We are a regional farm advisory service and lend machines to small vineyards and vegetable growers. For this framework tender we need a four-wheeled electric field robot that accompanies pickers, carries their crates and weighs the one being filled.

1. We expect to call off 150 a year, at about €14,000 each.
2. It carries 227 kg in all. Our attachments clamp to 38.1 mm square bars, so it must offer such bars on top.
3. It weighs a 400 x 600 mm crate of up to 50 kg while it is being filled. The crate's bottom is no higher than 780 mm above the ground, and a crate set down hard must not spoil the scale.
4. It straddles beds 750 mm wide with plants 300 mm tall.
5. To suit our trailers and ramps it is at most 1,650 mm long, 1,550 mm wide and 1,250 mm high, and weighs at most 200 kg empty.
6. It reaches about 2.5 m/s on the flat, turns round in a headland 2.2 m wide, and works laden on 10 degree slopes. Left on such a slope, it stays there.
7. Drive power is 2 kW, from 44 V lithium packs, for which our depots have chargers. A charge lasts two hours at walking pace, and packs are changed without tools.
8. The wheels take the 4.00-8 tyres that our depots stock.
9. One person walking beside it drives and stops it by hand. Whoever it nudges in front meets something soft.
10. It reports its position and heading, also at a standstill, and a picture of the row ahead, by radio.
11. It works outdoors from -5 to 45 °C, with its electrical equipment protected to IP65.
12. Village workshops repair it with hand tools and few kinds of spares. A failed wheel drive is exchanged within an hour.

# The design

**Turning round in 2.2 m**

The laden robot sizes most things. I aim at 160 kg empty. With 227 kg on top that is 387 kg, or 949 N a wheel. On 10 degrees gravity pulls with 387 × 9.81 × sin 10° = 659 N, and soft ground, at an assumed 8 % of the weight, adds 304 N. Over four tyres of 216 mm radius, that is 52 N m a wheel.

The headland decides the steering. With steered front wheels, the robot can at best pivot about the middle of its rear axle, and its front corner then sweeps a circle of 2.65 m. Four steered wheels would do it, but they need four more drives, and the price speaks against those. So nothing steers: the robot skids round its own middle and sweeps 2.08 m.

Skidding costs torque. A laden tyre that slides sideways at a friction of 0.7 pushes with about 670 N. To turn on the spot, each wheel needs 670 × 666/1,120 × 0.216 = 86 N m, with a wheelbase of 666 mm and a track of 1,120 mm. If the wheelbase were as long as the track, it would need 145 N m, and the drive I choose peaks at 140. Hence a short, wide robot.

An axle across the robot would lie 216 mm up and comb through 300 mm plants. One motor a side, with chains to both wheels, saves two motors, but each must give 172 N m in a turn, and the chains run in the mud. I put a motor in each wheel and hang the wheel in a fork from above. All four modules share their parts, which keeps spares few and makes 600 modules a year.

**Forks and bars**

The attachments want 38.1 mm square bars, so two of these cross the robot, and the same S235 tube, with a 6.35 mm wall, makes the four rails. Half the payload in the middle of one cross bar gives 1,113 N × 1.12 m / 4 = 312 N m, or about 46 MPa. The forks are clamped to the rails, and the bars to the forks, so the track can be reset with hand tools.

Each fork has two legs 178 mm apart, welded to an 8 mm top plate. The side force bends them where the shelf braces them, 246 mm above the axle: 670 × 0.246 = 165 N m. A flat 4 mm outer leg would see some 250 MPa, reversed at every turn. With sides folded 39 mm outward it sees about 40 MPa, and the folds also frame the cover of the motor controller. The inner leg is 3 mm sheet, and its sides stay flat. Both are S355, laser-cut and folded, because no tool has to be paid for.

**The hub**

The motor gives 2.4 N m lasting and 5.2 N m for ten seconds. Two gear stages of 69/15 and 99/15 make 30.36 to 1, and after losses the wheel has 65 and 140 N m. The slope's 52 N m can last; the turn's 86 N m cannot, so long pirouettes heat the motor. The controller reads a thermistor and cuts the current from 100 °C in the windings.

The first stage turns fast under little load: 5.2 N m over three planets at 7.5 mm is 231 N a tooth. Glass-filled nylon on steel hubs must carry that in hot oil; its tooth strength and life have yet to be worked out. Its teeth get 0.2 mm of backlash, because they swell when warm and damp. The second stage is hardened steel. Gear oil carries the motor's heat to the cast covers.

Each cover holds a 6005 bearing. The side force tilts the wheel with 670 × 0.216 = 145 N m; over bearings 112 mm apart that is 1.3 kN, and with half the wheel load 1.8 kN, against a static rating of about 6.5 kN. The covers are also the rim's flanges, so a 4.00-8 tyre slides on without levers. An arm takes the motor's reaction to one M8 bolt 53 mm from the axle, which sees 140/0.053 = 2.6 kN.

The axle ends sit in slots that open downward. A workshop removes the cover, pulls the motor plug, loosens two nuts, unhooks their washers, takes out the arm's bolt and draws the lead in through the leg, and the wheel drops out.

There is no mechanical brake. The motors brake into the packs and, when these are full, into a resistor on each outer leg. At a standstill, relays short the windings. This saves four brakes, and it has a price that I come to below.

**Weighing, touching, steering by hand**

A single-point load cell weighs the crate wherever it stands in its cradle. If the cell's beam lay on the cross bars, the crate would stand at 789 mm. I hang the beam under them, and it stands at 700. Three stop bolts catch a crate that is dropped or loaded too far to one side: two 5 mm under the cradle's side bars, one 0.8 mm under the cell.

In front a foam-covered aluminium hoop reaches 326 mm past the tyres, and flares from its sockets to the robot's full width. I allow for 100 N against its middle. It is bent for one track and comes off with two screws and its stay cord.

Position alone needs one antenna, but heading at a standstill needs two. They stand 740 mm apart on short masts on the right side, and I allow 50 N from a branch on either. The control post stands there too, with stop button, dashboard, a joystick pendant on a coiled lead and a touch computer. I allow for a person pulling at its top with 200 N. A second post of the same parts, at the rear left, holds only another stop button.

**Current and signals**

A pack slides into each rear module from behind. Both feed a power box under the right rails, where a contactor and a fuse for each drive sit. The harness runs between the rails, crosses on the bars, and enters each module through a window behind its cover. One CAN line joins dashboard, modules and computers. The motor lead passes through the hollow outer axle, with bends tighter than three diameters. They don't flex in use, but the cable's maker must allow them, or the axle's exit must widen.

**Making and building it**

At 150 a year, a mould of €15,000 for one housing adds €100 to each robot in the first year. So dashboard, pendant and power box are sintered from PA12, and the cradle's corners and the computer's case are printed from ASA. Hub covers, at 1,200 a year, repay a sand-casting pattern; planet wheels, at 1,800, repay a small mould. Shafts and motor housings are turned.

The forks are welded first, slid on their rails in pairs and joined by the cross bars. Shelves, wheels and controllers follow, then power box, deck, posts, masts, cradle and hoop. The harness is laid before the covers close.

**What holds and what doesn't**

- Payload and bars: met. All 227 kg in the middle of one 38.1 mm bar make 93 MPa, and S235 yields at 235. The cradle holds one crate; a carrier for the others is still to be drawn.
- Crate: met for size (415 × 615 mm of room) and height (700 mm). Weighing 50 kg, and surviving a hard landing: to be tested.
- Bed: met. There are 881 mm between the axle ends, and the lowest point over the bed is the hoop, at 347 mm.
- Size: met, 1,443 × 1,384 × 1,107 mm.
- Mass: my estimate is 160 kg, though a piece-by-piece tally gives 177. Either is under 200, but brakes, stronger drives, contact strip and deck box come on top; to be weighed with them.
- Speed: not shown. 110 rpm on a 432 mm tyre is 2.49 m/s, but at 48 V; in proportion, 44 V gives 2.3. The motor's curve must settle it, or its winding change.
- Headland: met, 2.08 m. The hoop's bends reach furthest, 1,042 mm from the robot's middle. A skid that wanders has 58 mm to spare: to be tested on soil.
- Slope: met for climbing, 52 of 65 N m, at about 1.5 m/s with 2 kW; missed for turning. Turning on the slope may take 86 + 52 = 138 of the peak 140 N m, and 143 if the robot weighs 177 kg empty: more than the drive gives, unless the payload is cut. At the 200 kg allowed, a tyre pushes with 733 N and the slope takes 57 N m, which makes 733 × 666/1,120 × 0.216 + 57 = 151 N m. The drives must peak at 170 N m, with gears, leads and controllers to suit, to be tested. Downhill with full packs, it must drop to half speed after a minute. Braking hard there might tip a high load over the 666 mm wheelbase; limits for the load's height and the braking must be worked out.
- Staying on the slope: missed. With shorted windings it creeps at an estimated 0.1 m/s, so it must be chocked. Each motor needs a spring-applied brake that closes without current and holds well over 659 × 0.216/4 = 36 N m at the wheel; its room in the hub and a way to release it for towing have to be worked out.
- Power: met, counted at the packs: 55 A at 44 V is 2.4 kW.
- Two hours: to be tested. The packs hold 1.3 kWh, and I expect about 450 W at 1 m/s.
- Pack change: met without tools, but both packs must be switched off first, and charged and changed as a pair. They charge to 50.4 V: do your depots' chargers suit that, and their plug?
- Tyres: met, with 202 mm bead seats.
- Driving and stopping by hand: fitted. The stopping distance has to be tested, and on a slope the robot creeps on until it has brakes. The stop button on the right is out of reach from the left, so a second one stands there, in series.
- Soft front: met in part, for a nudge. The hoop's middle, a nylon coupling, is bare and hard over 36 mm and needs a soft cover. A hoop that ran straight on from its sockets would be 1,172 mm wide and leave the outer 106 mm on each side, tyre and cover, bare, so it flares to 1,384 mm. The hoop has no switch, and at full speed the laden robot carries 1.2 kJ, which foam will not absorb. The hoop must carry a contact strip that stops the motors. Among people the speed must be limited to what this can stop, to be found by test.
- Position, heading, picture, radio: fitted, to be tested.
- -5 to 45 °C: to be tested. Below 0 °C lithium cells mustn't be charged, so braking must then bypass the packs; how is to be worked out.
- IP65: missed for receiver, small computer and router, which lie open on the deck. Hubs, controllers, packs, consoles and power box are sealed for it, to be tested. Camera, antennas, load cell, converter and stop buttons are bought to IP65; the buttons' rating counts from the front, so the heads of their posts are to be tested too. The three on the deck need a sealed box, with glands for their leads, tested for heat at 45 °C.
- Repair: a wheel drive is exchanged with hand tools; the hour is to be tested. Bearings and ring gear inside it need a press. May workshops without one send the drive to a depot?
- Price: not costed; it must be before release, against your €14,000. Skid steering, four equal modules, sheet and sawn tube, printed housings and the missing brakes serve it, but the saving on brakes goes, and stronger drives cost more.

The model that follows doesn't have these changes yet. I won't release it until it has the brakes, the stronger drives, the hoop's contact strip and soft middle, the speed limit, the carrier for crates, braking that spares cold packs and the deck's sealed box.

design.py (build123d, millimetres) builds the pieces and their assembly, and ends with product, the parts list, where each made piece names the folder of its shop programs. Its other words: bodies: what moves as one, the first standing still; joins: how the copies of a body hold; joints: a tree, each at 0 in the pose drawn; couples: gears, screws, belts and cables; rolls: how it runs on the floor; cables: drawn only; order: each copy with the way it comes from, and how far; show: about six seconds of the product at work; along: threaded on before the wire is fixed; carries: the load of its use; yearly: how many are made in a year; spec: the ratings, loads, sizes and flows of such a product; drives: what moves each axis; tools: tool points with their payload. Part 1 of 5:

FILE: design.py
"""X points forward, to the hoop; -y is the right side; z is up, from the ground."""
import math

from build123d import *


# ---------------------------------------------------------------- chassis
WHEELBASE, TRACK, TYRE_D = 666, 1120, 432
AXLE_Z = TYRE_D / 2
BAR, BAR_WALL, BAR_R = 38.1, 6.35, 7  # 1.5 x 0.25 inch square tube
RAIL_L, CROSS_L, RAIL_Z = 1130, 1300, 558
RAIL_TOP = RAIL_Z + BAR
PLUG_HEAD, PLUG_PRESS = 3, 0.08

# ---------------------------------------------------------------- fasteners
CLEAR = {3: 3.4, 3.5: 4, 4: 4.5, 5: 5.5, 6: 6.6, 8: 9}
PITCH = {3: 0.5, 4: 0.7, 5: 0.8, 6: 1, 8: 1.25, 10: 1, 12: 1.5, 16: 1.5}
CORE = {3: 2.5, 4: 3.3, 5: 4.2, 6: 5, 8: 6.8, 10: 9, 12: 10.5, 16: 14.5}
SUNK_HEAD = 2.24  # ISO 10642 head, in diameters
SPANNER, HEX_HEAD, THIN_NUT = {5: 8, 6: 10, 8: 13, 16: 24}, 0.66, 3  # the head's height, in diameters
PILOT = 2.8  # for the 3.5 mm thread-forming screws
CLINCH = {4: (5.4, 7.9, 2), 6: (8.7, 11, 4)}  # self-clinching nuts: hole, body, height
SLEEVE_PROUD, SLEEVE_ROOM = 0.5, 0.3  # sleeves pass through one wall of a hollow section, so that a bolt clamps only the other
PORT, MOTOR_PORT, MOTOR_COUPLING = 12, 16, 14  # M12 x 1.5 and M16 x 1.5, for glands and sockets
GLAND_L, GUARD_L, SOCKET_L, PLUG_L, PORT_TAIL = 22, 36, 12, 40, 8
DOWEL, DOWEL_L, DOWEL_GRIP = 4, 10, 6  # ISO 2338 m6
DOWEL_SEAT, DOWEL_HOLE, DOWEL_DRILL = 3.98, 4.2, 3.8  # pressed, easy; the drill before the reamer
DOWEL_SLOT = (4.6, 4.04)  # along the radius, across it: a spigot centres, and the dowel only sets the turn

# ---------------------------------------------------------------- wheel module: -y is outboard
SHEET, BEND_R = 3, 3
PLATE, PLATE_R = 4, 4  # the outer leg, which takes the side force of skidding, and the consoles' brackets
THICK = 6  # torque arm, straps and spacers
FORK, FORK_PLAY = 178, 0.3  # between the legs; rail clamps and shelf have play on each side, until their screws draw the legs in
LEG_Y, INNER_LEG_Y = FORK / 2 + PLATE, FORK / 2 + SHEET
RAIL_Y = FORK / 2 - BAR / 2
LEG_FOOT_Z, LEG_TAPER = 195, 8.7
OUTER_FOOT, INNER_FOOT = 88, 96  # half widths
FLANGE_DROP, RUN_OUT_R = 10, 5.5  # the outer leg's folded sides end under the cover's top, and run out round into its head
HEAD_HALF, TOP_HALF_W, TOP_T = 134, 72, 8  # the top plate lies on the rails, between the legs' top flanges
DECK_Z = RAIL_TOP + TOP_T
COVER_T, COVER_R, COVER_Y, COVER_GAP = 1.5, 2, 132, 1
COVER_FOOT_Z, COVER_BROW_Z, COVER_TOP_Z, COVER_SKIRT = 255, 576, 594, 26
COVER_SCREWS, COVER_SCREW_Y = (105, 320), 117  # along the leg's edge, from its foot
AXLE_SLOT = 14.5
WASHER_D, WASHER_T, WASHER_EYE = 30, 2, 22
TAB_W, TAB_Y, TAB_R, TAB_REACH, TAB_HOLE = 10, 19, 1.6, 3.8, 11.5  # the washer's tab hooks into a round hole of the leg, above the axle
SEAT_D, SEAT_BORE = 40, 17  # of the torque arm's head, and of the washer that stands for it inboard, DIN 7349
ARM_BOLT, ARM_BOLT_HOLE, ARM_FLATS = (-50, 19), 8.4, 17  # from the axle: x, z
ARM_PLATE = [(-11, -11, 2), (13, -7, 2), (13, 10, 2), (-19, 10, 2)]  # under the bolt's head
LEAD_HOLE, LEAD_OPENING = (29, 26), (24, 24, 9)
WINDOW_Z, WINDOW = 512, (116, 30, 12)  # for the harness, behind the cover
SHELF_Z, SHELF_HALF, SHELF_WALL = 443, 122, 30
SHELF_TOP = SHELF_Z + SHEET
SIDE_SCREW_X, SHELF_SCREW_Z, CLAMP_SCREW_Z = 103, 462, 535
CLAMP_T, CLAMP_END, CLAMP_ARCH, CLAMP_TOP, CLAMP_BOLT_Y = 20, 33, 4, 22, 24
CLAMP_PLAY, CLAMP_SLOT, CLAMP_TAP = 0.8, 9, 12
HAT_T, HAT_R, HAT_L, HAT_Y, HAT_HALF, HAT_GAP, HAT_PLAY = 6, 6, 130, -10, 52, 1.2, 0.4
HAT_SCREW_X, HAT_SCREW_Y, HAT_EAR = 41, 28, 84
FOOT_BOLTS = [(116, -10), (116, 10), (76, -24)]  # M8 pattern of the top plate
BATTERY, BATTERY_X, CRADLE_T = (372, 92, 86), -13, 8
BATTERY_SCREWS = [(-60, 0), (60, 0)]
SOCKET_SCREW_X, SOCKET_SCREW_Y, SOCKET_FOOT = 90, 24, 10

# ---------------------------------------------------------------- hub motor: z along the axle, +z inboard
MODULE, SHIFT, RING_ADDENDUM = 1, 0.3, 0.8
BACKLASH, NYLON_BACKLASH = 0.08, 0.2  # the nylon wheels swell when they are warm and damp
SUN_TEETH, WHEEL_TEETH, PINION_TEETH, RING_TEETH = 15, 69, 15, 99  # 30.36 to 1
PLANET_ORBIT = MODULE * (SUN_TEETH + WHEEL_TEETH) / 2
SMALL_TIP = MODULE * (SUN_TEETH + 2 + 2 * SHIFT)
B6005, B6001 = (25, 47, 12, 32), (12, 28, 8, 17.1)  # bore, outside, width, inner ring
B6200, B608 = (10, 30, 9, 16.4), (8, 22, 7, 12.5)  # one on each side of a planet wheel
TIGHT_SEAT = 0.01  # the bearings of rotor and planets have C3 clearance, and their seats are ground to m5
SEAL, BORE_SEAT = (25, 40, 7), 0.02  # the wheel bearings' outer rings sit in N7, those that stand still in H7
HUB_HALF, HUB_BOSS_Z, END_FLOAT = 50, 70, 0.2
BEAD_D, RIM_D, BEAD_Z = 202, 232, 44  # bead seat of a 4.00-8 tyre
BARREL_BORE, WELL_D, WELL_HALF, WELL_EDGE, BARREL_PLAY = 158, 166, 26, 2, 0.08
HUB_SCREW_R, HUB_SCREW_TURN, HUB_FACE_Z, HUB_TAP = 89, 13, 56, 14
O_RING, O_RING_GROOVE = (165, 2), (2.6, 1.5)  # in each end of the barrel, inside the screws: squeezed by 25%, it fills 81% of its groove
OIL_PLUG, OIL_PLUG_R, OIL_RING, OIL_SPOT_D, OIL_SPOT_Z = 10, 66, (10.2, 14, 1), 16, 57  # M10 x 1, DIN 908, on a ring DIN 7603
BREATHER, BREATHER_L, OIL_TRAP, OIL_TRAP_Z = 6, 7, 8, 80  # the hub breathes through the gear axle
VALVE_R, VALVE_SLOT, VALVE_HOLE, VALVE_TURN = 95, 12, 9, -77
RING_D, RING_Z, RING_FACE, RING_RELIEF = 160, 31, 16, 152
TYRE_W, LUGS, LUG_H = 120, 18, 14
CORE_D, CORE_PILOT, PILOT_H, FIT = 130, 124, 2, 0.04
CORE_BOLT_R, CORE_BOLT_SPREAD, CORE_TAP = 56, 8, 16
LID_Z, HOUSING_Z, HOUSING_END = -49, -43, 2
STATOR_D, STATOR_BORE, STACK, STACK_Z, WINDING_H, AIR_GAP, MAGNET_BORE = 100, 75, 15, -30, 6, 0.6, 62
SLOT_R, SLOT = 43, (6, 5)
WINDING_ROOM, FLOOR_Z, BOSS_D, BOSS_Z = 97, -7.5, 38, -24
ROTOR_BEARING_Z, BEARING_LIP = -20, 22
ROTOR_Z, ROTOR_WEB, ROTOR_END, ROTOR_BORE = -33, 8, -13, 56
SUN_Z, SUN_END, TOOTH_LEAD_IN = 2, 19, 1
CARRIER_Z, CARRIER_END, CARRIER_ROOM, CARRIER_PILOT, LIP_RELIEF = 19, 30, 74, 20, 1.5
WHEEL_Z, WHEEL_FACE, WHEEL_WEB, WHEEL_HUB, WHEEL_RIM, INSERT_D, HUB_NOSE = 4, 14, 4, 26, 60, 20, 15
TIMING_HOLE, TIMING_R, TIMING_TURN = 4, 21.5, 105  # from a planet's axis
PINION_Z, PINION_END = 31, 48
PLANET_BEARING_Z, PLANET_SEAT, PLANET_LIP = CARRIER_END - B6200[2], B6200[2] + 0.1, 25
TAIL_BEARING_Z, TAIL_SEAT, TAIL_LIP, TAIL_ROOM = HOUSING_END - B608[2], B608[2] + 0.5, 18, 10
SUN_KEY, PLANET_KEY = (4, 8, 2.5, 1.8), (3, 14, 1.8, 1.4)  # DIN 6885: width, length, depth in shaft, in hub
CLIP12, CLIP8, CLIP28 = (11.5, 1, 1.1), (7.6, 0.8, 0.9), (29.4, 1.2, 1.3)  # DIN 471 and 472: groove, ring, slot
FLANGE_D, FLANGE_T, CABLE_FLANGE_T, FLANGE_SCREW_R, SHOULDER_D = 64, 8, 9, 24, 31
AXLE_THREAD, AXLE_END, AXLE_FLATS = 16, 115, 14  # M16 x 1.5
MOTOR_LEAD, LEAD_CORE = 8, 2.7  # over its sheath; one of its three power cores, or its six signal wires together
LEAD_MOUTH, LEAD_BORE, LEAD_BUSH_Z = 24, 13, (51, 57)
POWER_TUNNEL, SENSOR_TUNNEL, SENSOR_TURN = 7, 4, 120
LEAD_EXIT, LEAD_EXIT_Z, LEAD_EXIT_SLANT, EXIT_OVERRUN = 10, 67, 45, 3  # it crosses the axis at the bore's end
GROOVE_W, GROOVE_R, GROOVE_FLOOR, GROOVE_Z = 9, 4, 3.8, 77.5  # 8.7 deep under the bearing

# ---------------------------------------------------------------- motor controller, behind the cover
CASE, CASE_Z, CASE_R = (176, 108, 28), 375, 8
CASE_ROOM, CASE_WELL, CASE_FLOOR, CASE_LEDGE, CASE_ROOM_R = (150, 96), (130, 83), 4, 8, 6.5  # the board lies on a ledge all round the well
CASE_SCREW, BOARD_TAP = (83, 44), 4
CASE_PORT_Z, MOTOR_PORT_X, POWER_PORT_X, CAN_PORT_X, BRAKE_PORT_X = 17, 27, 18, (-48, -22), 44
PCB = 1.6
DRIVE_BOARD, DRIVE_BOARD_HOLE = (144, 86), (68.5, 37)
PHASE_TERMINALS, SUPPLY_TERMINALS = [(-26, -27), (-4, -27), (18, -27)], [(54, 8), (54, 28)]  # M4, for the ring lugs of the sockets' leads
BRAKE_TERMINALS, TERMINAL_H, TERMINAL_HOLE = [(28, 35), (41, 35)], 10, 4.3
HALL_PLUG, CAN_PLUG_Y = (-41, -37), 36.5
PAD, PAD_T, PAD_AT = (60, 26), 4.5, (0, -6)
GASKET_T, GASKET_SET, GASKET_W, LID_T = 2, 1.4, 3, 3  # foam, squeezed by 30% when the lid seats
RESISTOR, RESISTOR_FOOT, RESISTOR_SCREW_X, RESISTOR_Z = (185, 40, 20), (215, 28, 2.5), 100, 556  # the brake resistor, on the leg above its window
RESISTOR_LEAD = (-8, 13)  # where its lead leaves the end: across, height

# ---------------------------------------------------------------- control post
POST_X, POST_Y, POST_D, POST_WALL, POST_TOP = -257, -545, 34.9, 2, 1060
SOCKET_WALL, SOCKET_R, SOCKET_TOP = 1.4, 3, 665
POST_WEEP, POST_WEEP_Z = 5, 4  # rain runs from the socket's corners into the post
POST_DRAIN, POST_DRAIN_AT = 8, (-11, 11)  # and out by a slot in the foot, which the weld leaves open
POST_CLAMP, POST_CLAMP_Z, POST_CLAMP_Y, POST_BOLT = (106, 108), 744, 32, 34
HEAD_BLOCK, HEAD_SPIGOT, HEAD_SCREW_DROP, HEAD_LID_SCREWS = (64, 48, 22), 18, 9, [(-24, 0), (24, 0)]
STOP_HOLE, STOP_FLATS, STOP_PANEL, STOP_RISE, STOP_TRAVEL = 16.2, 15, 4, 25, 4
STOP_LEAD, STOP_LEAD_Z, BUSH_D, BUSH_L = 4, 6, 7, 5.5
WALL, LIP, CONSOLE_R, BOX_R = 3, 1, 8, 5  # printed housings
DASH, DASH_AT, DASH_TILT, BEZEL_T, VISOR = (160, 100, 40), (-332, -525, 1020), 37, 5, 25
DASH_SCREEN, DASH_SCREEN_Y, KEYPAD_Y = (96, 55), 10, -33  # 4.3 inch
DASH_BOARD, DASH_BOARD_HOLE, DASH_BOARD_Z, DASH_BOARD_X = (100, 70), (45, 30), 14, -18
DASH_PORTS = [(60, -26), (38, -26)]
DASH_PLUGS = {"supply": (44, 12), "pendant": (44, -8), "bus": (28, -28), "keypad": (-21, -28), "screen": (18, 0), "stop": (-22, 28), "left stop": (-34, 28)}  # on the board
DASH_BOLTS = [(-14, 0), (-14, 24)]
DASH_LEAD = (56, 14)  # where the coiled lead enters, in the lower wall: across, depth
PENDANT, PENDANT_HEAD, PENDANT_AT = (31, 85, 28), (38, 34), (96, 5, 2)
PENDANT_KEYS_Y = -37
HOLSTER_H, HOLSTER_WALL, HOLSTER_PLAY, HOLSTER_MOUTH = 26, 4, 1.2, 2.5
COIL_WIRE, COIL_R, COIL_PITCH = 4.5, 7.5, 7.5
COIL_FOOT, COIL_LEAN = (0, -668, 611), 10
COIL_PATH = [(-374, 326), (-368, 262), (-354, 130), (-351, 61), (-372, 13), (-411, 0), (-446, 23), (-452, 80), (-432, 212), (-422, 292)]
BRAIN, BRAIN_AT, BRAIN_TILT = (230, 150, 66), (-394, -388, 742), 32
BRAIN_SCREEN, HOOD_T, HOOD_REACH = (196, 118), 1.5, (18, 52)
BRAIN_BOLTS = [(x, y) for x in (90, 10) for y in (-8, 42)]
BRAIN_PORTS = [(90, 30), (62, 30), (34, 30)]  # supply, CAN, network
HOOD_SCREWS = [(-35, 54), (55, 54)]
WHIP_AT, WHIP_L, WHIP_LEAN, WHIP_NOTCH = (14, 54), 143, 15, 19  # the computer's aerial, on its right side
SINK, SINK_WINDOW, SINK_SEAL = (214, 136, 6), (188, 108, 4), 4  # the computer's back
SINK_SCREWS = [(x, y) for x in (-100, 0, 100) for y in (-62, 62)]
FIN_T, FIN_H, FIN_X = 2.4, 16, range(-92, -19, 8)
MODULE_X, MODULE_BOLT, SPREADER_T = -45, (43, 30), 3

# ---------------------------------------------------------------- deck and power box, on the right rails
RIGHT_Y = -TRACK / 2
DECK_X, DECK_Y = (-160, 150), (-622, -471)
DECK_BOLTS = [(x, RIGHT_Y + y) for x in (68, 134) for y in (-42, 42)]
ROUTER, ROUTER_TOP_W, ROUTER_AT, STANDOFF = (184, 44, 128), 170, (-49, -580), 70
STANDOFFS = [(ROUTER_AT[0] + x, ROUTER_AT[1] + y) for x in (-86, 86) for y in (32, 56)]
ROUTER_SCREW_X = 60
RECEIVER, RECEIVER_AT = (76, 54, 30), (-78, -588)
COMPUTER, COMPUTER_AT = (85, 56, 24), (2, -582)
HANGER_X, HANGER_Y = (-5, 148), (-640, -475)
DECK_SLOT, DECK_OPENING = (-30, -535), (100, 26, 10)  # for the leads
CONVERTER, CONVERTER_AT, CONVERTER_STAND = (80, 74, 32), (103, 494), 10
POWER_BOX, POWER_BOX_X = (52, 95, 103), 21  # its narrow front, with the fuses
WIRING, BOX_SEAT = (165, 95, 68), 10  # its wide room, behind the converter and open toward the robot's middle
BOX_SCREWS = [(10, -596), (21, -526), (104, -526)]
BOX_PORT_ROWS, BOX_PORT_DEPTHS = (-23, 0, 23), (15, 35.5, 56)
BUS_X, PRECHARGE_X, CONTACTOR_X, FUSE_SEAT = 4, -30, -59, 40

# ---------------------------------------------------------------- antennas and camera
MAST, MAST_WALL, MAST_TOP = 20, 2, 992
FRONT_MAST_X, REAR_MAST_Z, MAST_BOLTS = 517, 686, (614, 634)
MAST_SOCKET_H, MAST_SPACER = 44, (24, 42, 92)
STUD_THREAD, STUD_PITCH, STUD_L, STUD_COLLAR, STUD_PLUG, STUD_SCREWS = 15.875, 2.309, 20, 3, 46, (11, 35)  # 5/8-11 UNC
DOME_D, DOME_H, DOME_JACK, DOME_SEAM_Z = 132, 53, 30, 30
AERIAL_LEAD, TIE_Z, POST_TIE_Z, TIE = 3, 915, 676, (2.5, 1)
SLEEVE_WALL, SLEEVE_BOSS, SLEEVE_PLAY = 6, 8, 0.4
CAMERA, CAMERA_X, CAMERA_Z = (40, 42, 38), 503, 644

# ---------------------------------------------------------------- weighing cradle
BEAM, BEAM_WALL, BEAM_L, STRAP_BOLT = 50.8, 3.2, 750, 28
CRADLE_X, CRADLE_Y = 20, 265
CELL, CELL_SPAN, CELL_HOLES = (130, 30, 22), 106, 15  # single-point load cell
CELL_SPACER = (51, 56)  # reaches under the side walls of beam and yoke
YOKE, YOKE_L, YOKE_BOLT = (50.8, 25.4), 570, 14
SIDE_BAR, SIDE_BAR_L, SIDE_BAR_WALL = 31.75, 350, 2.4
CORNER_L, CORNER_GRIP, CORNER_SCREW = 50, 45, 14
LUG_ROOM, LUG_SEAT, LUG_LIP, LIP_WALL, CORNER_STEP = (415, 615), 21, 15, 4, 28  # for a 400 x 600 lug, ISO 3394
ROD_X, ROD_RISE, ROD_D, ROD_WALL, ROD_EYE = 221, 20, 16, 2, 34
OVERLOAD_X, OVERLOAD_SPACER, BAR_GAP, CELL_GAP = 76, 20, 5, 0.8  # set with gauges: the stops stay free under 50 kg up to 110 off centre, and under 75 kg in the middle
YOKE_Z = DECK_Z + 2 * THICK + CELL[2]
SIDE_BAR_Z = YOKE_Z + YOKE[1] + SIDE_BAR / 2

# ---------------------------------------------------------------- sleeves: diameter, wall, length
BEAM_SLEEVE, CELL_SLEEVE = [(d, 1.5, BEAM - BEAM_WALL + SLEEVE_PROUD) for d in (12, 10)]
YOKE_SLEEVE, BAR_SLEEVE = (10, 1.5, YOKE[1] - BEAM_WALL + SLEEVE_PROUD), (10, 1.5, SIDE_BAR - SIDE_BAR_WALL + SLEEVE_PROUD)
FRONT_MAST_GRIP = MAST + SLEEVE_PLAY + SLEEVE_WALL + SLEEVE_PROUD
FRONT_MAST_SLEEVE, REAR_MAST_SLEEVE = (8, 1, FRONT_MAST_GRIP - MAST_WALL), (12, 1.5, MAST - MAST_WALL + SLEEVE_PROUD)
DECK_SLEEVE = (10, 1.5, BAR - 0.4)  # between deck and hanger, which clamp the rails

# ---------------------------------------------------------------- foam hoop
HOOP_AT, HOOP_DROOP = (395, 0, 486), 14
HOOP_STRAIGHT, HOOP_R, HOOP_TURN = 70, 160, 94
PIPE_D, PIPE_BORE, FOAM_D, FOAM_START, COUPLING_L, PIPE_GRIP = 20, 17, 52, 64, 36, 50
PIPE_PLAY, COUPLING_D, COUPLING_REACH = 0.5, 28, 45  # the coupling's sleeves lie under the foam


# ================================================================ features
UP = (Align.CENTER, Align.CENTER, Align.MIN)
DOWN = (Align.CENTER, Align.CENTER, Align.MAX)
FLIP = Rot(180, 0, 0)


def sin(a):
    return math.sin(math.radians(a))


def cos(a):
    return math.cos(math.radians(a))


def tan(a):
    return math.tan(math.radians(a))


def polar(r, a):
    return r * cos(a), r * sin(a)


def corners(x, y):
    return [(i * x, j * y) for i in (-1, 1) for j in (-1, 1)]


def facing(at, way):
    """A place at a point, with its z along a direction."""
    return Plane(origin=at, z_dir=way).location


def outline(points, plane=Plane.XY):
    """A sketch of a polygon; a third number rounds that corner."""
    area = sum(a[0] * b[1] - b[0] * a[1] for a, b in zip(points, points[1:] + points[:1]))
    with BuildSketch(plane) as sketch:
        Polygon(*[p[:2] for p in (points if area > 0 else points[::-1])], align=None)
        for p in points:
            if len(p) > 2:
                fillet(sketch.vertices().sort_by_distance((p[0], p[1], 0))[0], p[2])
    return sketch.sketch


def rounded(w, h, r, plane=Plane.XY, at=(0, 0)):
    """A sketch of a rectangle with round corners."""
    with BuildSketch(plane) as sketch:
        with Locations(at):
            RectangleRounded(w, h, r)
    return sketch.sketch


def bent_strip(line, t, r, plane):
    """The section of a sheet that is bent along a centre line, with inside radius r."""
    line = [Vector(p) for p in line]
    ways = [(b - a).normalized() for a, b in zip(line, line[1:])]
    left, right = [], []
    for point, before, after in zip(line, ways[:1] + ways, ways + ways[-1:]):
        mitre = Vector(-before.Y - after.Y, before.X + after.X) * (t / 2 / (1 + before.dot(after)))
        turn = before.cross(after).Z
        inside, outside = ((r,), (r + t,)) if abs(turn) > 1e-6 else ((), ())
        left.append((point.X + mitre.X, point.Y + mitre.Y, *(inside if turn > 0 else outside)))
        right.append((point.X - mitre.X, point.Y - mitre.Y, *(outside if turn > 0 else inside)))
    return outline(right + left[::-1], plane)


def flange(edge, length, t, r, leaf):
    """Folds a flange up by a right angle. The plane edge lies on the sheet's inside, x along the bend and y off the sheet."""
    revolve(outline([(0, 0), (length, 0), (length, -t), (0, -t)], Plane(edge.location * Rot(90, 0, 0))),
            Axis(edge.from_local_coords((0, 0, r)), edge.x_dir), 90)
    upright = Plane(edge.location * Pos(0, r, r) * Rot(90, 0, 0))
    extrude(outline(leaf, upright), amount=t, dir=-upright.z_dir)


def turned(profile, mode=Mode.ADD):
    """Revolves a profile of (diameter, z) about the z axis; a third number rounds that corner."""
    revolve(outline([(d / 2, *rest) for d, *rest in profile], Plane.XZ), Axis.Z, mode=mode)


def holes(places, d, depth):
    """Plain holes, from each place against its z."""
    with Locations(*places):
        Cylinder(d / 2, depth, align=DOWN, mode=Mode.SUBTRACT)


def drilled(places, d, depth):
    """Blind holes that end in the drill's point."""
    holes(places, d, depth)
    with Locations(*places):
        with Locations(Pos(0, 0, -depth) * FLIP):
            Cone(d / 2, 0, d / 2 / tan(59), align=UP, mode=Mode.SUBTRACT)


def tapped(places, d, depth):
    """Blind tapped holes, drilled three pitches deeper than the thread."""
    holes(places, d, depth)
    drilled(places, CORE[d], depth + 3 * PITCH[d])


def countersunk(places, d, depth):
    """Clearance holes for ISO 10642 screws."""
    holes(places, CLEAR[d], depth)
    with Locations(*places):
        Cone(d / 2, SUNK_HEAD * d / 2, (SUNK_HEAD - 1) * d / 2, align=DOWN, mode=Mode.SUBTRACT)


def posts(places, d, height, mode=Mode.ADD):
    """Round bosses, from each place along its z."""
    with Locations(*places):
        Cylinder(d / 2, height, align=UP, mode=mode)


def block(x, y, z, mode=Mode.ADD):
    """A box between two values on each axis."""
    with Locations(((x[0] + x[1]) / 2, (y[0] + y[1]) / 2, (z[0] + z[1]) / 2)):
        Box(abs(x[1] - x[0]), abs(y[1] - y[0]), abs(z[1] - z[0]), mode=mode)


def under(places):
    """The same places, facing down."""
    return [place * FLIP for place in places]


def level(points, z):
    return [Pos(x, y, z) for x, y in points]


def box_tube(w, h, wall, r, z0, z1):
    """A length of rectangular tube along z."""
    with BuildSketch(Plane.XY.offset(z0)) as section:
        RectangleRounded(w, h, r) if r else Rectangle(w, h)
        RectangleRounded(w - 2 * wall, h - 2 * wall, r - wall, mode=Mode.SUBTRACT) if r > wall else Rectangle(w - 2 * wall, h - 2 * wall, mode=Mode.SUBTRACT)
    extrude(section.sketch, amount=z1 - z0)


def tooth_flank(teeth, shift, backlash, low, high):
    """Radius and half tooth angle at three heights of a 20 degree involute."""
    base = MODULE * teeth / 2 * cos(20)
    involute = lambda r: math.tan(math.acos(base / r)) - math.acos(base / r)
    half = (math.pi / 2 + 2 * shift * tan(20) - backlash / MODULE) / teeth + involute(MODULE * teeth / 2)
    low = max(low, base + 0.05)
    return [(r, math.degrees(half - involute(r))) for r in (low, 0.55 * low + 0.45 * high, high)]


def gear(teeth, shift, z, inside=False, backlash=BACKLASH):
    """A sketch of spur teeth with one tooth on +x; inside gives the opening of a ring gear."""
    pitch = MODULE * (teeth / 2 + shift)
    root, tip = (pitch - RING_ADDENDUM, pitch + 1.25 * MODULE) if inside else (pitch - 1.25 * MODULE, pitch + MODULE)
    flank = tooth_flank(teeth, shift, -backlash if inside else backlash, root, tip)
    foot = flank[0][1] + (math.degrees(0.22 * MODULE / root) if flank[0][0] > root else 0)
    edges = []
    for k in range(teeth):
        a = k * 360 / teeth
        up, down = [[polar(r, a + side * half) for r, half in flank] for side in (-1, 1)]
        edges += [Edge.make_three_point_arc(*up), Edge.make_line(up[2], down[2]), Edge.make_three_point_arc(*down[::-1]),
                  Edge.make_line(polar(root, a + foot), polar(root, a + 360 / teeth - foot))]
        if flank[0][0] > root:
            edges += [Edge.make_line(polar(root, a - foot), up[0]), Edge.make_line(down[0], polar(root, a + foot))]
    return Pos(0, 0, z) * Face(Wire(edges))


def hub_keyway(d, key, z0, z1):
    block((0, d / 2 + key[3]), (-(key[0] + FIT) / 2, (key[0] + FIT) / 2), (z0, z1), Mode.SUBTRACT)


def shaft_keyway(d, key, z):
    """A closed keyway on the +x side of a shaft."""
    with BuildSketch(Plane.YZ.offset(d / 2 - key[2])) as slot:
        with Locations((0, z)):
            SlotOverall(key[1], key[0], rotation=90)
    extrude(slot.sketch, amount=key[0], mode=Mode.SUBTRACT)


# ================================================================ standard parts
def hexagon(across, z, height, mode=Mode.ADD):
    with BuildSketch(Plane.XY.offset(z)) as section:
        RegularPolygon(across / 2, 6, major_radius=False)
    extrude(section.sketch, amount=height, mode=mode)


def shank(d, length):
    return [(0, -length), (0.8 * d, -length), (d, 0.1 * d - length)]


def make_cap_screw(d, length):
    head, key = {3: (5.5, 2.5), 4: (7, 3), 5: (8.5, 4), 6: (10, 5), 8: (13, 6)}[d]
    with BuildPart() as screw:
        turned([*shank(d, length), (d, 0), (head, 0), (head, 0.9 * d), (0.9 * head, d), (0, d)])
        hexagon(key, 0.45 * d, d, Mode.SUBTRACT)
    return screw.part


def make_button_screw(d, length):
    head, key = {4: (7.6, 2.5), 5: (9.5, 3), 6: (10.5, 4), 8: (14, 5)}[d]
    with BuildPart() as screw:
        turned([*shank(d, length), (d, 0), (head, 0), (head, 0.08 * d), (0.9 * head, 0.22 * d), (0.7 * head, 0.41 * d), (0.45 * head, 0.55 * d), (0, 0.55 * d)])
        hexagon(key, 0.2 * d, d, Mode.SUBTRACT)
    return screw.part


def make_sunk_screw(d, length):
    with BuildPart() as screw:
        turned([*shank(d, length), (d, (1 - SUNK_HEAD) * d / 2), (SUNK_HEAD * d, 0), (0, 0)])
        hexagon({4: 2.5, 5: 3, 6: 4, 8: 5}[d], -0.44 * d, d, Mode.SUBTRACT)
    return screw.part


def make_hex_bolt(d, length):
    with BuildPart() as bolt:
        turned([*shank(d, length), (d, 0), (0, 0)])
        hexagon(SPANNER[d], 0, HEX_HEAD * d)
    return bolt.part


def make_tapping_screw(length):
    with BuildPart() as screw:
        turned([(0, -length), (0.7, -length), (3.5, 2.8 - length), (3.5, 0), (6.6, 0), (6.6, 1.7), (4.5, 2.9), (0, 2.9)])
        for x, y in ((1.6, 0.4), (0.4, 1.6)):
            block((-x, x), (-y, y), (1.4, 3), Mode.SUBTRACT)
    return screw.part


def make_lock_nut(d):
    body, height = {5: (4.7, 6.2), 6: (5.2, 7), 8: (6.8, 9.2)}[d]
    with BuildPart() as nut:
        hexagon(SPANNER[d], 0, body)
        turned([(0, body), (0.94 * SPANNER[d], body), (0.8 * SPANNER[d], height), (0, height)])
        holes([Pos(0, 0, height)], d, height)
    return nut.part


def make_thin_nut():
    with BuildPart() as nut:
        hexagon(SPANNER[6], 0, THIN_NUT)
        holes([Pos(0, 0, THIN_NUT)], 6, THIN_NUT)
    return nut.part


def make_dowel():
    with BuildPart() as pin:
        Cylinder(DOWEL / 2, DOWEL_L, align=UP)
        chamfer(pin.edges().filter_by(GeomType.CIRCLE), 0.4)
    return pin.part


def make_axle_nut():
    with BuildPart() as nut:
        hexagon(SPANNER[AXLE_THREAD], 0, 14.8)
        turned([(AXLE_THREAD, 0), (24, 0), (28, 1.5), (28, 13.3), (24, 14.8), (AXLE_THREAD, 14.8)], Mode.INTERSECT)
    return nut.part


def make_ring(bore, outside, z0, z1):
    with BuildPart() as ring:
        turned([(bore, z0), (outside, z0), (outside, z1), (bore, z1)])
    return ring.part


def make_inner_ring(size):
    return make_ring(size[0], size[3], 0, size[2])


def make_outer_ring(size):
    """With the balls and both rubber seals."""
    _, outside, width, inner = size
    land = outside - 0.3 * (outside - size[0])
    with BuildPart() as ring:
        turned([(inner + 0.1, 0.3), (land, 0.3), (land, 0), (outside, 0), (outside, width), (land, width), (land, width - 0.3), (inner + 0.1, width - 0.3)])
    return ring.part


def make_shaft_seal():
    d, outside, w = SEAL
    with BuildPart() as seal:
        turned([(outside - 1, 0), (outside, 0.7), (outside, w - 0.7), (outside - 1, w), (outside - 4, w), (outside - 4, 2), (d + 4.2, 2),
                (d + 5, w - 0.4), (d + 3.2, w - 0.4), (d, 5), (d + 2.8, 1.8), (d, 0.7), (d, 0.3), (d + 3, 0)])
    return seal.part


def make_o_ring():
    with BuildPart() as ring:
        Torus((O_RING[0] + O_RING[1]) / 2, O_RING[1] / 2)
    return ring.part


def make_oil_plug():
    with BuildPart() as plug:
        turned([(0, -8), (OIL_PLUG - 1.4, -8), (OIL_PLUG, -7.3), (OIL_PLUG, -1.5), (OIL_PLUG - 1.6, -1.5), (OIL_PLUG - 1.6, 0), (14, 0), (14, 2.5), (13, 3), (0, 3)])
        hexagon(5, -2, 5, Mode.SUBTRACT)
    return plug.part


def make_breather():
    """Its membrane lies under the cap, and lets air pass but neither water nor oil."""
    with BuildPart() as vent:
        turned([*shank(BREATHER, BREATHER_L), (BREATHER, 0), (9, 0), (9, 4.5), (0, 4.5)])
        hexagon(SPANNER[BREATHER], 0, 3)
        holes([Pos(0, 0, 2.5)], 3, BREATHER_L + 2.5)
        holes([facing((0, 5, 1.5), (0, 1, 0))], 1.5, 10)
    return vent.part


def make_shaft_circlip(size):
    inner = size[0] / 2
    with BuildPart() as ring:
        with BuildSketch():
            with Locations((0, 0.36)):
                Circle(inner + 1.44)
            with Locations((0, -inner - 0.8)):
                Rectangle(8.4, 5)
            Circle(inner + 3.3, mode=Mode.INTERSECT)
            Circle(inner, mode=Mode.SUBTRACT)
            Rectangle(2.4, 2 * inner, align=(Align.CENTER, Align.MAX), mode=Mode.SUBTRACT)
            with Locations((-2.7, -inner - 1.1), (2.7, -inner - 1.1)):
                Circle(0.75, mode=Mode.SUBTRACT)
        extrude(amount=size[1])
    return ring.part


def make_bore_circlip():
    outer = CLIP28[0] / 2
    with BuildPart() as ring:
        with BuildSketch():
            Circle(outer)
            with Locations((0, -0.58)):
                Circle(outer - 2.32, mode=Mode.SUBTRACT)
            with Locations((0, 2.4 - outer)):
                Rectangle(13, 5.6)
            Circle(outer, mode=Mode.INTERSECT)
            Rectangle(5.4, 2 * outer, align=(Align.CENTER, Align.MAX), mode=Mode.SUBTRACT)
            with Locations((-4.7, 3.8 - outer), (4.7, 3.8 - outer)):
                Circle(1, mode=Mode.SUBTRACT)
        extrude(amount=CLIP28[1])
    return ring.part


def make_key(key):
    with BuildPart() as piece:
        with BuildSketch():
            SlotOverall(key[1], key[0])
        extrude(amount=key[0])
    return piece.part


def make_clinch_nut(d):
    hole, body, height = CLINCH[d]
    with BuildPart() as nut:
        turned([(d, -0.9), (hole, -0.9), (hole, 0), (body, 0), (body, height), (d, height)])
    return nut.part


def make_insert(d):
    return make_ring(d, d + 1, -8, 0)


def make_gland():
    with BuildPart() as gland:
        turned([(0, -PORT_TAIL), (PORT, -PORT_TAIL), (PORT, 5.5), (16.7, 5.5), (16.7, 16), (15.9, 17), (12, GLAND_L), (0, GLAND_L)])
        hexagon(15, 0, 3.5)
        holes([Pos(0, 0, GLAND_L)], 7, GLAND_L + PORT_TAIL)
    return gland.part


def make_guard_gland():
    """Tightened on the coiled lead; its soft tail keeps the lead from kinking."""
    with BuildPart() as gland:
        turned([(0, -PORT_TAIL), (PORT, -PORT_TAIL), (PORT, 5.5), (15, 5.5), (15, 15), (11, 18), (7, GUARD_L), (0, GUARD_L)])
        hexagon(15, 0, 3.5)
        holes([Pos(0, 0, GUARD_L)], COIL_WIRE, GUARD_L + PORT_TAIL)
    return gland.part


def make_port_nut():
    with BuildPart() as nut:
        hexagon(15, 0, 2.8)
        holes([Pos(0, 0, 2.8)], PORT, 2.8)
    return nut.part


def make_panel_socket(tail=PORT, coupling=PORT):
    """Sealed, round and keyed, with flying leads."""
    with BuildPart() as socket:
        turned([(0, -PORT_TAIL), (tail, -PORT_TAIL), (tail, 0), (coupling + 2.5, 0), (coupling + 2.5, SOCKET_L), (coupling, SOCKET_L), (coupling, 3), (0, 3)])
        hexagon(tail + 3, 0, 3)
    return socket.part


def make_cable_plug(d=PORT):
    """Moulded on its cable."""
    with BuildPart() as plug:
        turned([(0, -8.5), (d, -8.5), (d, 0), (d + 3, 0), (d + 3, 11), (d + 1, 11), (d + 1.5, 26), (d - 3, PLUG_L), (0, PLUG_L)])
    return plug.part


def make_standoff():
    with BuildPart() as standoff:
        hexagon(SPANNER[5], 0, STANDOFF)
        holes([Pos(0, 0, STANDOFF), FLIP], 5, 12)
    return standoff.part


def make_rod_plug():
    with BuildPart() as plug:
        bore = ROD_D - 2 * ROD_WALL + PLUG_PRESS
        turned([(bore - 4, -8), (bore - 1.2, -8), (bore - 1.2, 0), (ROD_D, 0), (ROD_D - 2, 1.5), (0, 1.5), (0, -1), (bore - 4, -1)])
        posts([Pos(0, 0, z) for z in (-7, -4.5)], bore, 1.2)
        holes([Pos(0, 0, -1)], bore - 4, 7)
    return plug.part


def make_grommet(opening, t):
    """Lines an opening in a sheet whose face is z = 0."""
    grown = lambda by: rounded(opening[0] + 2 * by, opening[1] + 2 * by, opening[2] + by)
    with BuildPart() as grommet:
        extrude(grown(2), amount=1.5)
        extrude(grown(0), amount=-t - 1)
        extrude(grown(-1.5), amount=2 * t, both=True, mode=Mode.SUBTRACT)
    return grommet.part


def make_tube_plug(w, h, wall, r):
    with BuildPart() as plug:
        extrude(rounded(w, h, r), amount=PLUG_HEAD)
        chamfer(plug.edges().group_by(Axis.Z)[-1], 1)
        extrude(rounded(w - 2 * wall - 2, h - 2 * wall - 2, 1), amount=-14)
        for z in (-4, -8, -12):
            extrude(rounded(w - 2 * wall + PLUG_PRESS, h - 2 * wall + PLUG_PRESS, 1.5, Plane.XY.offset(z)), amount=1.2)
        extrude(rounded(w - 2 * wall - 6, h - 2 * wall - 6, 1), amount=-14, mode=Mode.SUBTRACT)
    return plug.part


# ================================================================ hub motor
# Each hub takes 130 ml of gear oil through its outboard plug, which shows the level at 45 degrees from the bottom and drains it at the bottom.
# The oil carries the motor's heat to the covers.
PLANET_TURNS = (0, 120, 240)
PLANET_SPOTS = [polar(PLANET_ORBIT, a) for a in PLANET_TURNS]
CORE_BOLTS = [polar(CORE_BOLT_R, a + 60 + side * CORE_BOLT_SPREAD) for a in PLANET_TURNS for side in (-1, 1)]
FLANGE_SCREWS = [polar(FLANGE_SCREW_R, 30 + 60 * k) for k in range(6)]
HUB_SCREWS = [polar(HUB_SCREW_R, HUB_SCREW_TURN + 60 * k) for k in range(6)]
CARRIER_DOWEL_TURN = 60
CARRIER_DOWEL, LID_DOWEL = polar(CORE_BOLT_R, CARRIER_DOWEL_TURN), polar(CORE_BOLT_R, 0)
GEAR_AXLE_DOWEL, CABLE_AXLE_DOWEL = polar(FLANGE_SCREW_R, 60), polar(FLANGE_SCREW_R, 0)
PLANETS = [Rot(0, 0, a) * Pos(PLANET_ORBIT, 0) for a in PLANET_TURNS]
TIMING_HOLES = [tuple((planet * Pos(*polar(TIMING_R, TIMING_TURN))).position)[:2] for planet in PLANETS]
VALVE_AT, OIL_PLUG_AT = polar(VALVE_R, VALVE_TURN), (-OIL_PLUG_R, 0)
O_RING_GROOVE_D = [O_RING[0] + O_RING[1] + side * O_RING_GROOVE[0] for side in (-1, 1)]
# Each nut clamps its leg against the torque arm or the seat washer, and these bear on the axles' shoulders. Both faces of the legs are left bare there.
SHOULDER_Z, STUB_Z, THREAD_Z = FORK / 2 - THICK, FORK / 2 - 0.5, FORK / 2 + SHEET


def axle_stub(z):
    """From the end of the bearing's seat to the end of the thread."""
    return [(B6005[0], z - 1), (B6005[0] - 2, z), (AXLE_THREAD, z), (AXLE_THREAD, AXLE_END - 1.2), (AXLE_THREAD - 2.4, AXLE_END)]


# Turned profiles, as (diameter, z).
GEAR_AXLE_BACK = [(CARRIER_PILOT - FIT - 1, CARRIER_END - 4), (CARRIER_PILOT - FIT, CARRIER_END - 3.5), (CARRIER_PILOT - FIT, CARRIER_END), (FLANGE_D, CARRIER_END)]
GEAR_AXLE = [(FLANGE_D, CARRIER_END), (FLANGE_D, CARRIER_END + FLANGE_T), (SHOULDER_D, CARRIER_END + FLANGE_T), (SHOULDER_D, HUB_HALF - 0.5),
             (SHOULDER_D - 1, HUB_HALF), (B6005[0], HUB_HALF), *axle_stub(SHOULDER_Z)]
CABLE_FLANGE_Z, TUNNEL_Z = -HOUSING_Z - CABLE_FLANGE_T, -HOUSING_Z - CABLE_FLANGE_T / 2
CABLE_AXLE = [(FLANGE_D, CABLE_FLANGE_Z), (FLANGE_D, -HOUSING_Z), (SHOULDER_D - FIT, -HOUSING_Z), (SHOULDER_D - FIT, HUB_HALF - END_FLOAT - 0.5),
              (SHOULDER_D - 1, HUB_HALF - END_FLOAT), (B6005[0], HUB_HALF - END_FLOAT), *axle_stub(STUB_Z)]
CABLE_AXLE_MOUTH = [(LEAD_MOUTH, CABLE_FLANGE_Z), (LEAD_MOUTH, -HOUSING_Z), (LEAD_BORE, HUB_HALF)]
LID_INSIDE = [(CORE_PILOT + 1, HOUSING_Z + PILOT_H), (CORE_PILOT, HOUSING_Z + PILOT_H - 0.5), (CORE_PILOT, HOUSING_Z),
              (SHOULDER_D + 2, HOUSING_Z), (SHOULDER_D, HOUSING_Z - 1), (SHOULDER_D, LID_Z)]
HOUSING_OUTSIDE = [(CORE_PILOT - FIT - 1, HOUSING_Z), (CORE_PILOT - FIT, HOUSING_Z + 0.5), (CORE_PILOT - FIT, HOUSING_Z + PILOT_H + 0.5),
                   (CORE_D, HOUSING_Z + PILOT_H + 0.5), (CORE_D, HOUSING_END + PILOT_H)]
HOUSING_RECESS = [(CORE_PILOT + 1, HOUSING_END + PILOT_H), (CORE_PILOT, HOUSING_END + PILOT_H - 0.5), (CORE_PILOT, HOUSING_END), (BEARING_LIP, HOUSING_END)]
CARRIER_D = CORE_PILOT - 1
CARRIER_OUTSIDE = [(CORE_PILOT - FIT - 1, HOUSING_END), (CORE_PILOT - FIT, HOUSING_END + 0.5), (CORE_PILOT - FIT, HOUSING_END + 8), (CARRIER_D, HOUSING_END + 8), (CARRIER_D, CARRIER_END)]
ROTOR_OUTSIDE = [(MAGNET_BORE + 4, ROTOR_Z), (MAGNET_BORE + 4, ROTOR_Z + 1), (MAGNET_BORE - FIT, ROTOR_Z + 1), (MAGNET_BORE - FIT, ROTOR_END - 0.5), (MAGNET_BORE - FIT - 1, ROTOR_END)]
ROTOR_INSIDE = [(ROTOR_BORE, ROTOR_END), (ROTOR_BORE, ROTOR_Z + ROTOR_WEB), (B6001[0] + 1, ROTOR_Z + ROTOR_WEB), (B6001[0], ROTOR_Z + ROTOR_WEB - 0.5), (B6001[0], ROTOR_Z)]
SPACER_Z = ROTOR_Z + ROTOR_WEB
SPACER_OUTSIDE = [(18.5, SPACER_Z), (18.5, ROTOR_BEARING_Z - 1.5), (17, ROTOR_BEARING_Z - 0.5), (17, ROTOR_BEARING_Z)]
SPACER_INSIDE = [(B6001[0], ROTOR_BEARING_Z), (B6001[0], SPACER_Z)]
SUN_TAIL, SUN_SHOULDER = ROTOR_Z - 2.4, ROTOR_BEARING_Z + 2 * B6001[2]
SUN_SHAFT = [(B6001[0] - FIT - 0.8, SUN_TAIL), (B6001[0] - FIT, SUN_TAIL + 0.4), (B6001[0] - FIT, ROTOR_BEARING_Z), (B6001[0] + TIGHT_SEAT, ROTOR_BEARING_Z), (B6001[0] + TIGHT_SEAT, SUN_SHOULDER),
             (SMALL_TIP - 4.6, SUN_SHOULDER), (SMALL_TIP - 4.6, SUN_Z)]
PLANET_TAIL, PLANET_STEP = TAIL_BEARING_Z - 2, HOUSING_END + 0.5
PLANET_SHAFT = [(B608[0] - 0.8, PLANET_TAIL), (B608[0] + TIGHT_SEAT, PLANET_TAIL + 0.4), (B608[0] + TIGHT_SEAT, PLANET_STEP), (B6200[0] - 1, PLANET_STEP), (B6200[0] - FIT, PLANET_STEP + 0.5),
                (B6200[0] - FIT, PLANET_BEARING_Z), (B6200[0] + TIGHT_SEAT, PLANET_BEARING_Z), (B6200[0] + TIGHT_SEAT, CARRIER_END), (SMALL_TIP - 4.6, CARRIER_END), (SMALL_TIP - 4.6, PINION_Z)]
PLANET_HUB = [(HUB_NOSE, HOUSING_END), (HUB_NOSE, WHEEL_Z), (INSERT_D, WHEEL_Z), (INSERT_D, WHEEL_Z + WHEEL_FACE), (HUB_NOSE, WHEEL_Z + WHEEL_FACE), (HUB_NOSE, PLANET_BEARING_Z)]
RING_PRESS = 0.1
RING_OUTSIDE = [(RING_D - 2, RING_Z), (RING_D + RING_PRESS, RING_Z + 1), (RING_D + RING_PRESS, HUB_HALF - 0.2)]
RING_TIP = MODULE * (RING_TEETH + 2 * SHIFT) - 2 * RING_ADDENDUM
RING_INSIDE = [(RING_RELIEF, HUB_HALF - 0.2), (RING_RELIEF, RING_Z + RING_FACE), (RING_TIP - 0.2, RING_Z + RING_FACE), (RING_TIP - 0.2, RING_Z)]
BARREL_END = [(BEAD_D - 2, HUB_HALF), (BEAD_D - BARREL_PLAY, HUB_HALF - 1), (BEAD_D - BARREL_PLAY, BEAD_Z - 0.5), (BEAD_D, BEAD_Z - 1), (BEAD_D, WELL_HALF + WELL_EDGE)]
BARREL_INSIDE = [(RING_D + 2, HUB_HALF), (RING_D, HUB_HALF - 1), (RING_D, RING_Z), (BARREL_BORE, RING_Z)]
HUB_COVER_INSIDE = [(BEAD_D + 1, BEAD_Z), (BEAD_D, BEAD_Z + 0.5), (BEAD_D, HUB_HALF), (B6005[1] + 1, HUB_HALF), (B6005[1] - BORE_SEAT, HUB_HALF + 0.5),
                    (B6005[1] - BORE_SEAT, HUB_HALF + B6005[2]), (SEAL[1], HUB_HALF + B6005[2]), (SEAL[1], HUB_BOSS_Z)]
RIM_FLANGE = [(BEAD_D + 12, BEAD_Z), (RIM_D, BEAD_Z + 7)]
HUB_COVER_OUTSIDE = [(RIM_D - 0.6, HUB_FACE_Z + 3), (RIM_D - 8, HUB_FACE_Z + 3), (RIM_D - 16, HUB_FACE_Z), (2 * HUB_SCREW_R - 20, HUB_FACE_Z),
                     (2 * HUB_SCREW_R - 30, HUB_FACE_Z + 2), (80, HUB_FACE_Z + 4), (66, HUB_FACE_Z + 8), (60, HUB_BOSS_Z)]
HUB_SPOT_Z, HUB_SPOT_D = HUB_FACE_Z - 1.5, 13

def axle_flats(across, z0, turn=0):
    with Locations(Rot(0, 0, turn), Rot(0, 0, turn + 180)):
        block((across / 2, 20), (-20, 20), (z0, AXLE_END), Mode.SUBTRACT)


def lead_ins(places, d):
    """Chamfers the mouths of bores."""
    with Locations(*places):
        Cone(d / 2 - 0.1, d / 2 + 0.5, 0.6, align=DOWN, mode=Mode.SUBTRACT)


def dowel_holes(places, d):
    """Blind and reamed."""
    holes(places, d, DOWEL_GRIP + 1)
    drilled(places, DOWEL_DRILL, DOWEL_GRIP + 3)


def make_gear_axle():
    """Its flange also shuts in the planets' main bearings, and its bore leads to the breather. On both axles the seal's land is hardened and ground."""
    with BuildPart() as axle:
        turned([(0, CARRIER_END - 4), *GEAR_AXLE_BACK[:-1], *GEAR_AXLE, (0, AXLE_END)])
        axle_flats(AXLE_FLATS, STUB_Z)
        drilled([Pos(0, 0, CARRIER_END - 4) * FLIP], OIL_TRAP, OIL_TRAP_Z - CARRIER_END + 4)
        holes([Pos(0, 0, AXLE_END)], CORE[BREATHER], AXLE_END - OIL_TRAP_Z)
        holes([Pos(0, 0, AXLE_END)], BREATHER, BREATHER_L + 3)
        holes(level(FLANGE_SCREWS, CARRIER_END + FLANGE_T), 6, FLANGE_T)
        holes(level([GEAR_AXLE_DOWEL], CARRIER_END + FLANGE_T), DOWEL_SEAT, FLANGE_T)
    return axle.part


POWER_MOUTH, SENSOR_MOUTH = [Rot(0, 0, turn) * facing((FLANGE_D / 2, 0, TUNNEL_Z), (1, 0, 0)) for turn in (180, SENSOR_TURN)]
EXIT_L = B6005[0] / 2 / sin(LEAD_EXIT_SLANT) + LEAD_EXIT / 2 / tan(LEAD_EXIT_SLANT)
EXIT_MOUTH = Pos(0, 0, LEAD_EXIT_Z) * Rot(0, LEAD_EXIT_SLANT, 0) * Pos(0, 0, EXIT_L)


def make_cable_axle():
    """The outboard stub. The motor lead is threaded in by its bare end; its sheath ends behind the bush, and its cores, potted in the mouth,
    go on through two tunnels that keep them off the rotor. It lies in the groove, under a fitting sleeve, while bearing and seal slide over it and its plug."""
    with BuildPart() as axle:
        turned([(0, CABLE_FLANGE_Z), *CABLE_AXLE, (0, AXLE_END)])
        turned([(0, CABLE_FLANGE_Z), *CABLE_AXLE_MOUTH, (0, CABLE_AXLE_MOUTH[-1][1])], Mode.SUBTRACT)
        drilled([Pos(0, 0, CABLE_FLANGE_Z) * FLIP], LEAD_BORE, LEAD_EXIT_Z - CABLE_FLANGE_Z)
        holes([POWER_MOUTH], POWER_TUNNEL, FLANGE_D / 2)
        holes([SENSOR_MOUTH], SENSOR_TUNNEL, FLANGE_D / 2)
        drilled([EXIT_MOUTH], LEAD_EXIT, EXIT_L + EXIT_OVERRUN)
        axle_flats(AXLE_FLATS, STUB_Z)
        axle_flats(ARM_FLATS, SHOULDER_Z, 90)
        extrude(rounded(2 * GROOVE_W, GROOVE_W, GROOVE_R, Plane.XY.offset(GROOVE_Z), (GROOVE_FLOOR + GROOVE_W, 0)), amount=AXLE_END - GROOVE_Z, mode=Mode.SUBTRACT)
        holes(level(FLANGE_SCREWS, -HOUSING_Z), 6, CABLE_FLANGE_T)
        holes(level([CABLE_AXLE_DOWEL], -HOUSING_Z), DOWEL_SEAT, CABLE_FLANGE_T)
    return axle.part


def make_motor_lid():
    with BuildPart() as lid:
        turned([(CORE_D, LID_Z), (CORE_D, HOUSING_Z + PILOT_H), *LID_INSIDE])
        countersunk(under(level(FLANGE_SCREWS + CORE_BOLTS, LID_Z)), 6, HOUSING_Z - LID_Z)
        holes(level([LID_DOWEL, CABLE_AXLE_DOWEL], HOUSING_Z), DOWEL_HOLE, HOUSING_Z - LID_Z)
    return lid.part


def make_motor_housing():
    """Its floor carries the planets' tail bearings. The lip that centres the carrier's posts is cut down where the planet wheels pass over it."""
    with BuildPart() as housing:
        turned([*HOUSING_OUTSIDE, *HOUSING_RECESS, (BEARING_LIP, SUN_SHOULDER), (B6001[1], SUN_SHOULDER), (B6001[1], BOSS_Z + 0.5), (B6001[1] + 1, BOSS_Z),
                (BOSS_D, BOSS_Z), (BOSS_D, FLOOR_Z), (WINDING_ROOM, FLOOR_Z), (WINDING_ROOM, STACK_Z + STACK), (STATOR_D, STACK_Z + STACK),
                (STATOR_D, HOUSING_Z + 0.5), (STATOR_D + 1, HOUSING_Z)])
        holes([Pos(0, 0, ROTOR_BEARING_Z)], CLIP28[0], CLIP28[2])
        holes(level(CORE_BOLTS, HOUSING_END), CLEAR[6], HOUSING_END - HOUSING_Z)
        holes(level(PLANET_SPOTS, HOUSING_END + PILOT_H), CARRIER_ROOM, LIP_RELIEF)
        holes(level(PLANET_SPOTS, HOUSING_END), B608[1], TAIL_SEAT)
        holes(level(PLANET_SPOTS, HOUSING_END), TAIL_LIP, TAIL_ROOM)
        lead_ins(level(PLANET_SPOTS, HOUSING_END), B608[1])
        with BuildSketch(Plane.XY.offset(HOUSING_END)):
            with Locations(CARRIER_DOWEL):
                SlotOverall(*DOWEL_SLOT, rotation=CARRIER_DOWEL_TURN)
        extrude(amount=-(DOWEL_GRIP + 1), mode=Mode.SUBTRACT)
        dowel_holes(under(level([LID_DOWEL], HOUSING_Z)), DOWEL_SEAT)
    return housing.part


def make_stator():
    """Laminations with 24 slots."""
    with BuildPart() as stack:
        turned([(STATOR_BORE, 0), (STATOR_D - FIT, 0), (STATOR_D - FIT, STACK), (STATOR_BORE, STACK)])
        with PolarLocations(STATOR_BORE / 2, 24):
            Box(2.4, 1.2, STACK, align=UP, mode=Mode.SUBTRACT)
        with PolarLocations(SLOT_R, 24, 7.5):
            Box(*SLOT, STACK, align=UP, mode=Mode.SUBTRACT)
    return stack.part


def make_stator_windings():
    inner, outer = STATOR_BORE + 2.6, STATOR_D - 5
    with BuildPart() as windings:
        for z, way in ((0, -1), (STACK, 1)):
            turned([(inner, z), (outer, z), (outer, z + way * 4), (outer - 4, z + way * WINDING_H), (inner + 4, z + way * WINDING_H), (inner, z + way * 4)])
            with Locations((0, 0, z + way * WINDING_H)):
                with PolarLocations((inner + outer) / 4, 24):
                    Box(11, 1.2, 9, mode=Mode.SUBTRACT)
        with PolarLocations(SLOT_R, 24, 7.5):
            Box(*SLOT, STACK, align=UP)
    return windings.part


def make_hall_board():
    """Half a ring on the end windings, with three sensors beside the magnets and the lead's terminals."""
    with BuildPart() as board:
        turned([(STATOR_BORE + 0.8, -WINDING_H - 1.2), (91, -WINDING_H - 1.2), (91, -WINDING_H), (STATOR_BORE + 0.8, -WINDING_H)])
        block((0, STATOR_D), (-STATOR_D, STATOR_D), (-20, 0), Mode.SUBTRACT)
        with Locations((0, 0, -WINDING_H)):
            with PolarLocations(STATOR_BORE / 2 + 0.65, 3, 180 - 8.6, 25.8):
                Box(1, 2.8, WINDING_H - 0.2, align=UP)
        block((-45, -40), (-9, 9), (-WINDING_H - 5, -WINDING_H - 1.2))
    return board.part


def make_magnet_ring():
    outer = STATOR_BORE - 2 * AIR_GAP
    with BuildPart() as ring:
        turned([(MAGNET_BORE, -2), (outer, -2), (outer, STACK + 2), (MAGNET_BORE, STACK + 2)])
        with Locations((0, 0, -2)):
            with PolarLocations(outer / 2, 28):
                Box(6, 0.5, STACK + 4, align=UP, mode=Mode.SUBTRACT)
    return ring.part


def make_rotor_hub():
    with BuildPart() as hub:
        turned([*ROTOR_OUTSIDE, *ROTOR_INSIDE])
        hub_keyway(B6001[0], SUN_KEY, ROTOR_Z, SPACER_Z)
    return hub.part


def make_rotor_spacer():
    with BuildPart() as spacer:
        turned([*SPACER_OUTSIDE, *SPACER_INSIDE])
        hub_keyway(B6001[0], SUN_KEY, SPACER_Z, ROTOR_BEARING_Z)
    return spacer.part


SUN_KEY_Z, PLANET_KEY_Z = ROTOR_Z + ROTOR_WEB / 2 + 1.5, (HOUSING_END + PLANET_BEARING_Z) / 2


def clip_groove(clip, z):
    turned([(clip[0], z - clip[2]), (20, z - clip[2]), (20, z), (clip[0], z)], Mode.SUBTRACT)


def small_gear(teeth, z0, z1):
    """The teeth of a sun or a pinion, chamfered at the end that goes into mesh."""
    extrude(gear(teeth, SHIFT, z0), amount=z1 - z0, dir=(0, 0, 1))
    turned([(SMALL_TIP - 2 * TOOTH_LEAD_IN, z1), (SMALL_TIP + 2 * TOOTH_LEAD_IN, z1), (SMALL_TIP + 2 * TOOTH_LEAD_IN, z1 - 2 * TOOTH_LEAD_IN)], Mode.SUBTRACT)


def make_sun_shaft():
    with BuildPart() as shaft:
        turned([(0, SUN_TAIL), *SUN_SHAFT, (0, SUN_Z)])
        small_gear(SUN_TEETH, SUN_Z, SUN_END)
        clip_groove(CLIP12, ROTOR_Z)
        shaft_keyway(B6001[0], SUN_KEY, SUN_KEY_Z)
    return shaft.part
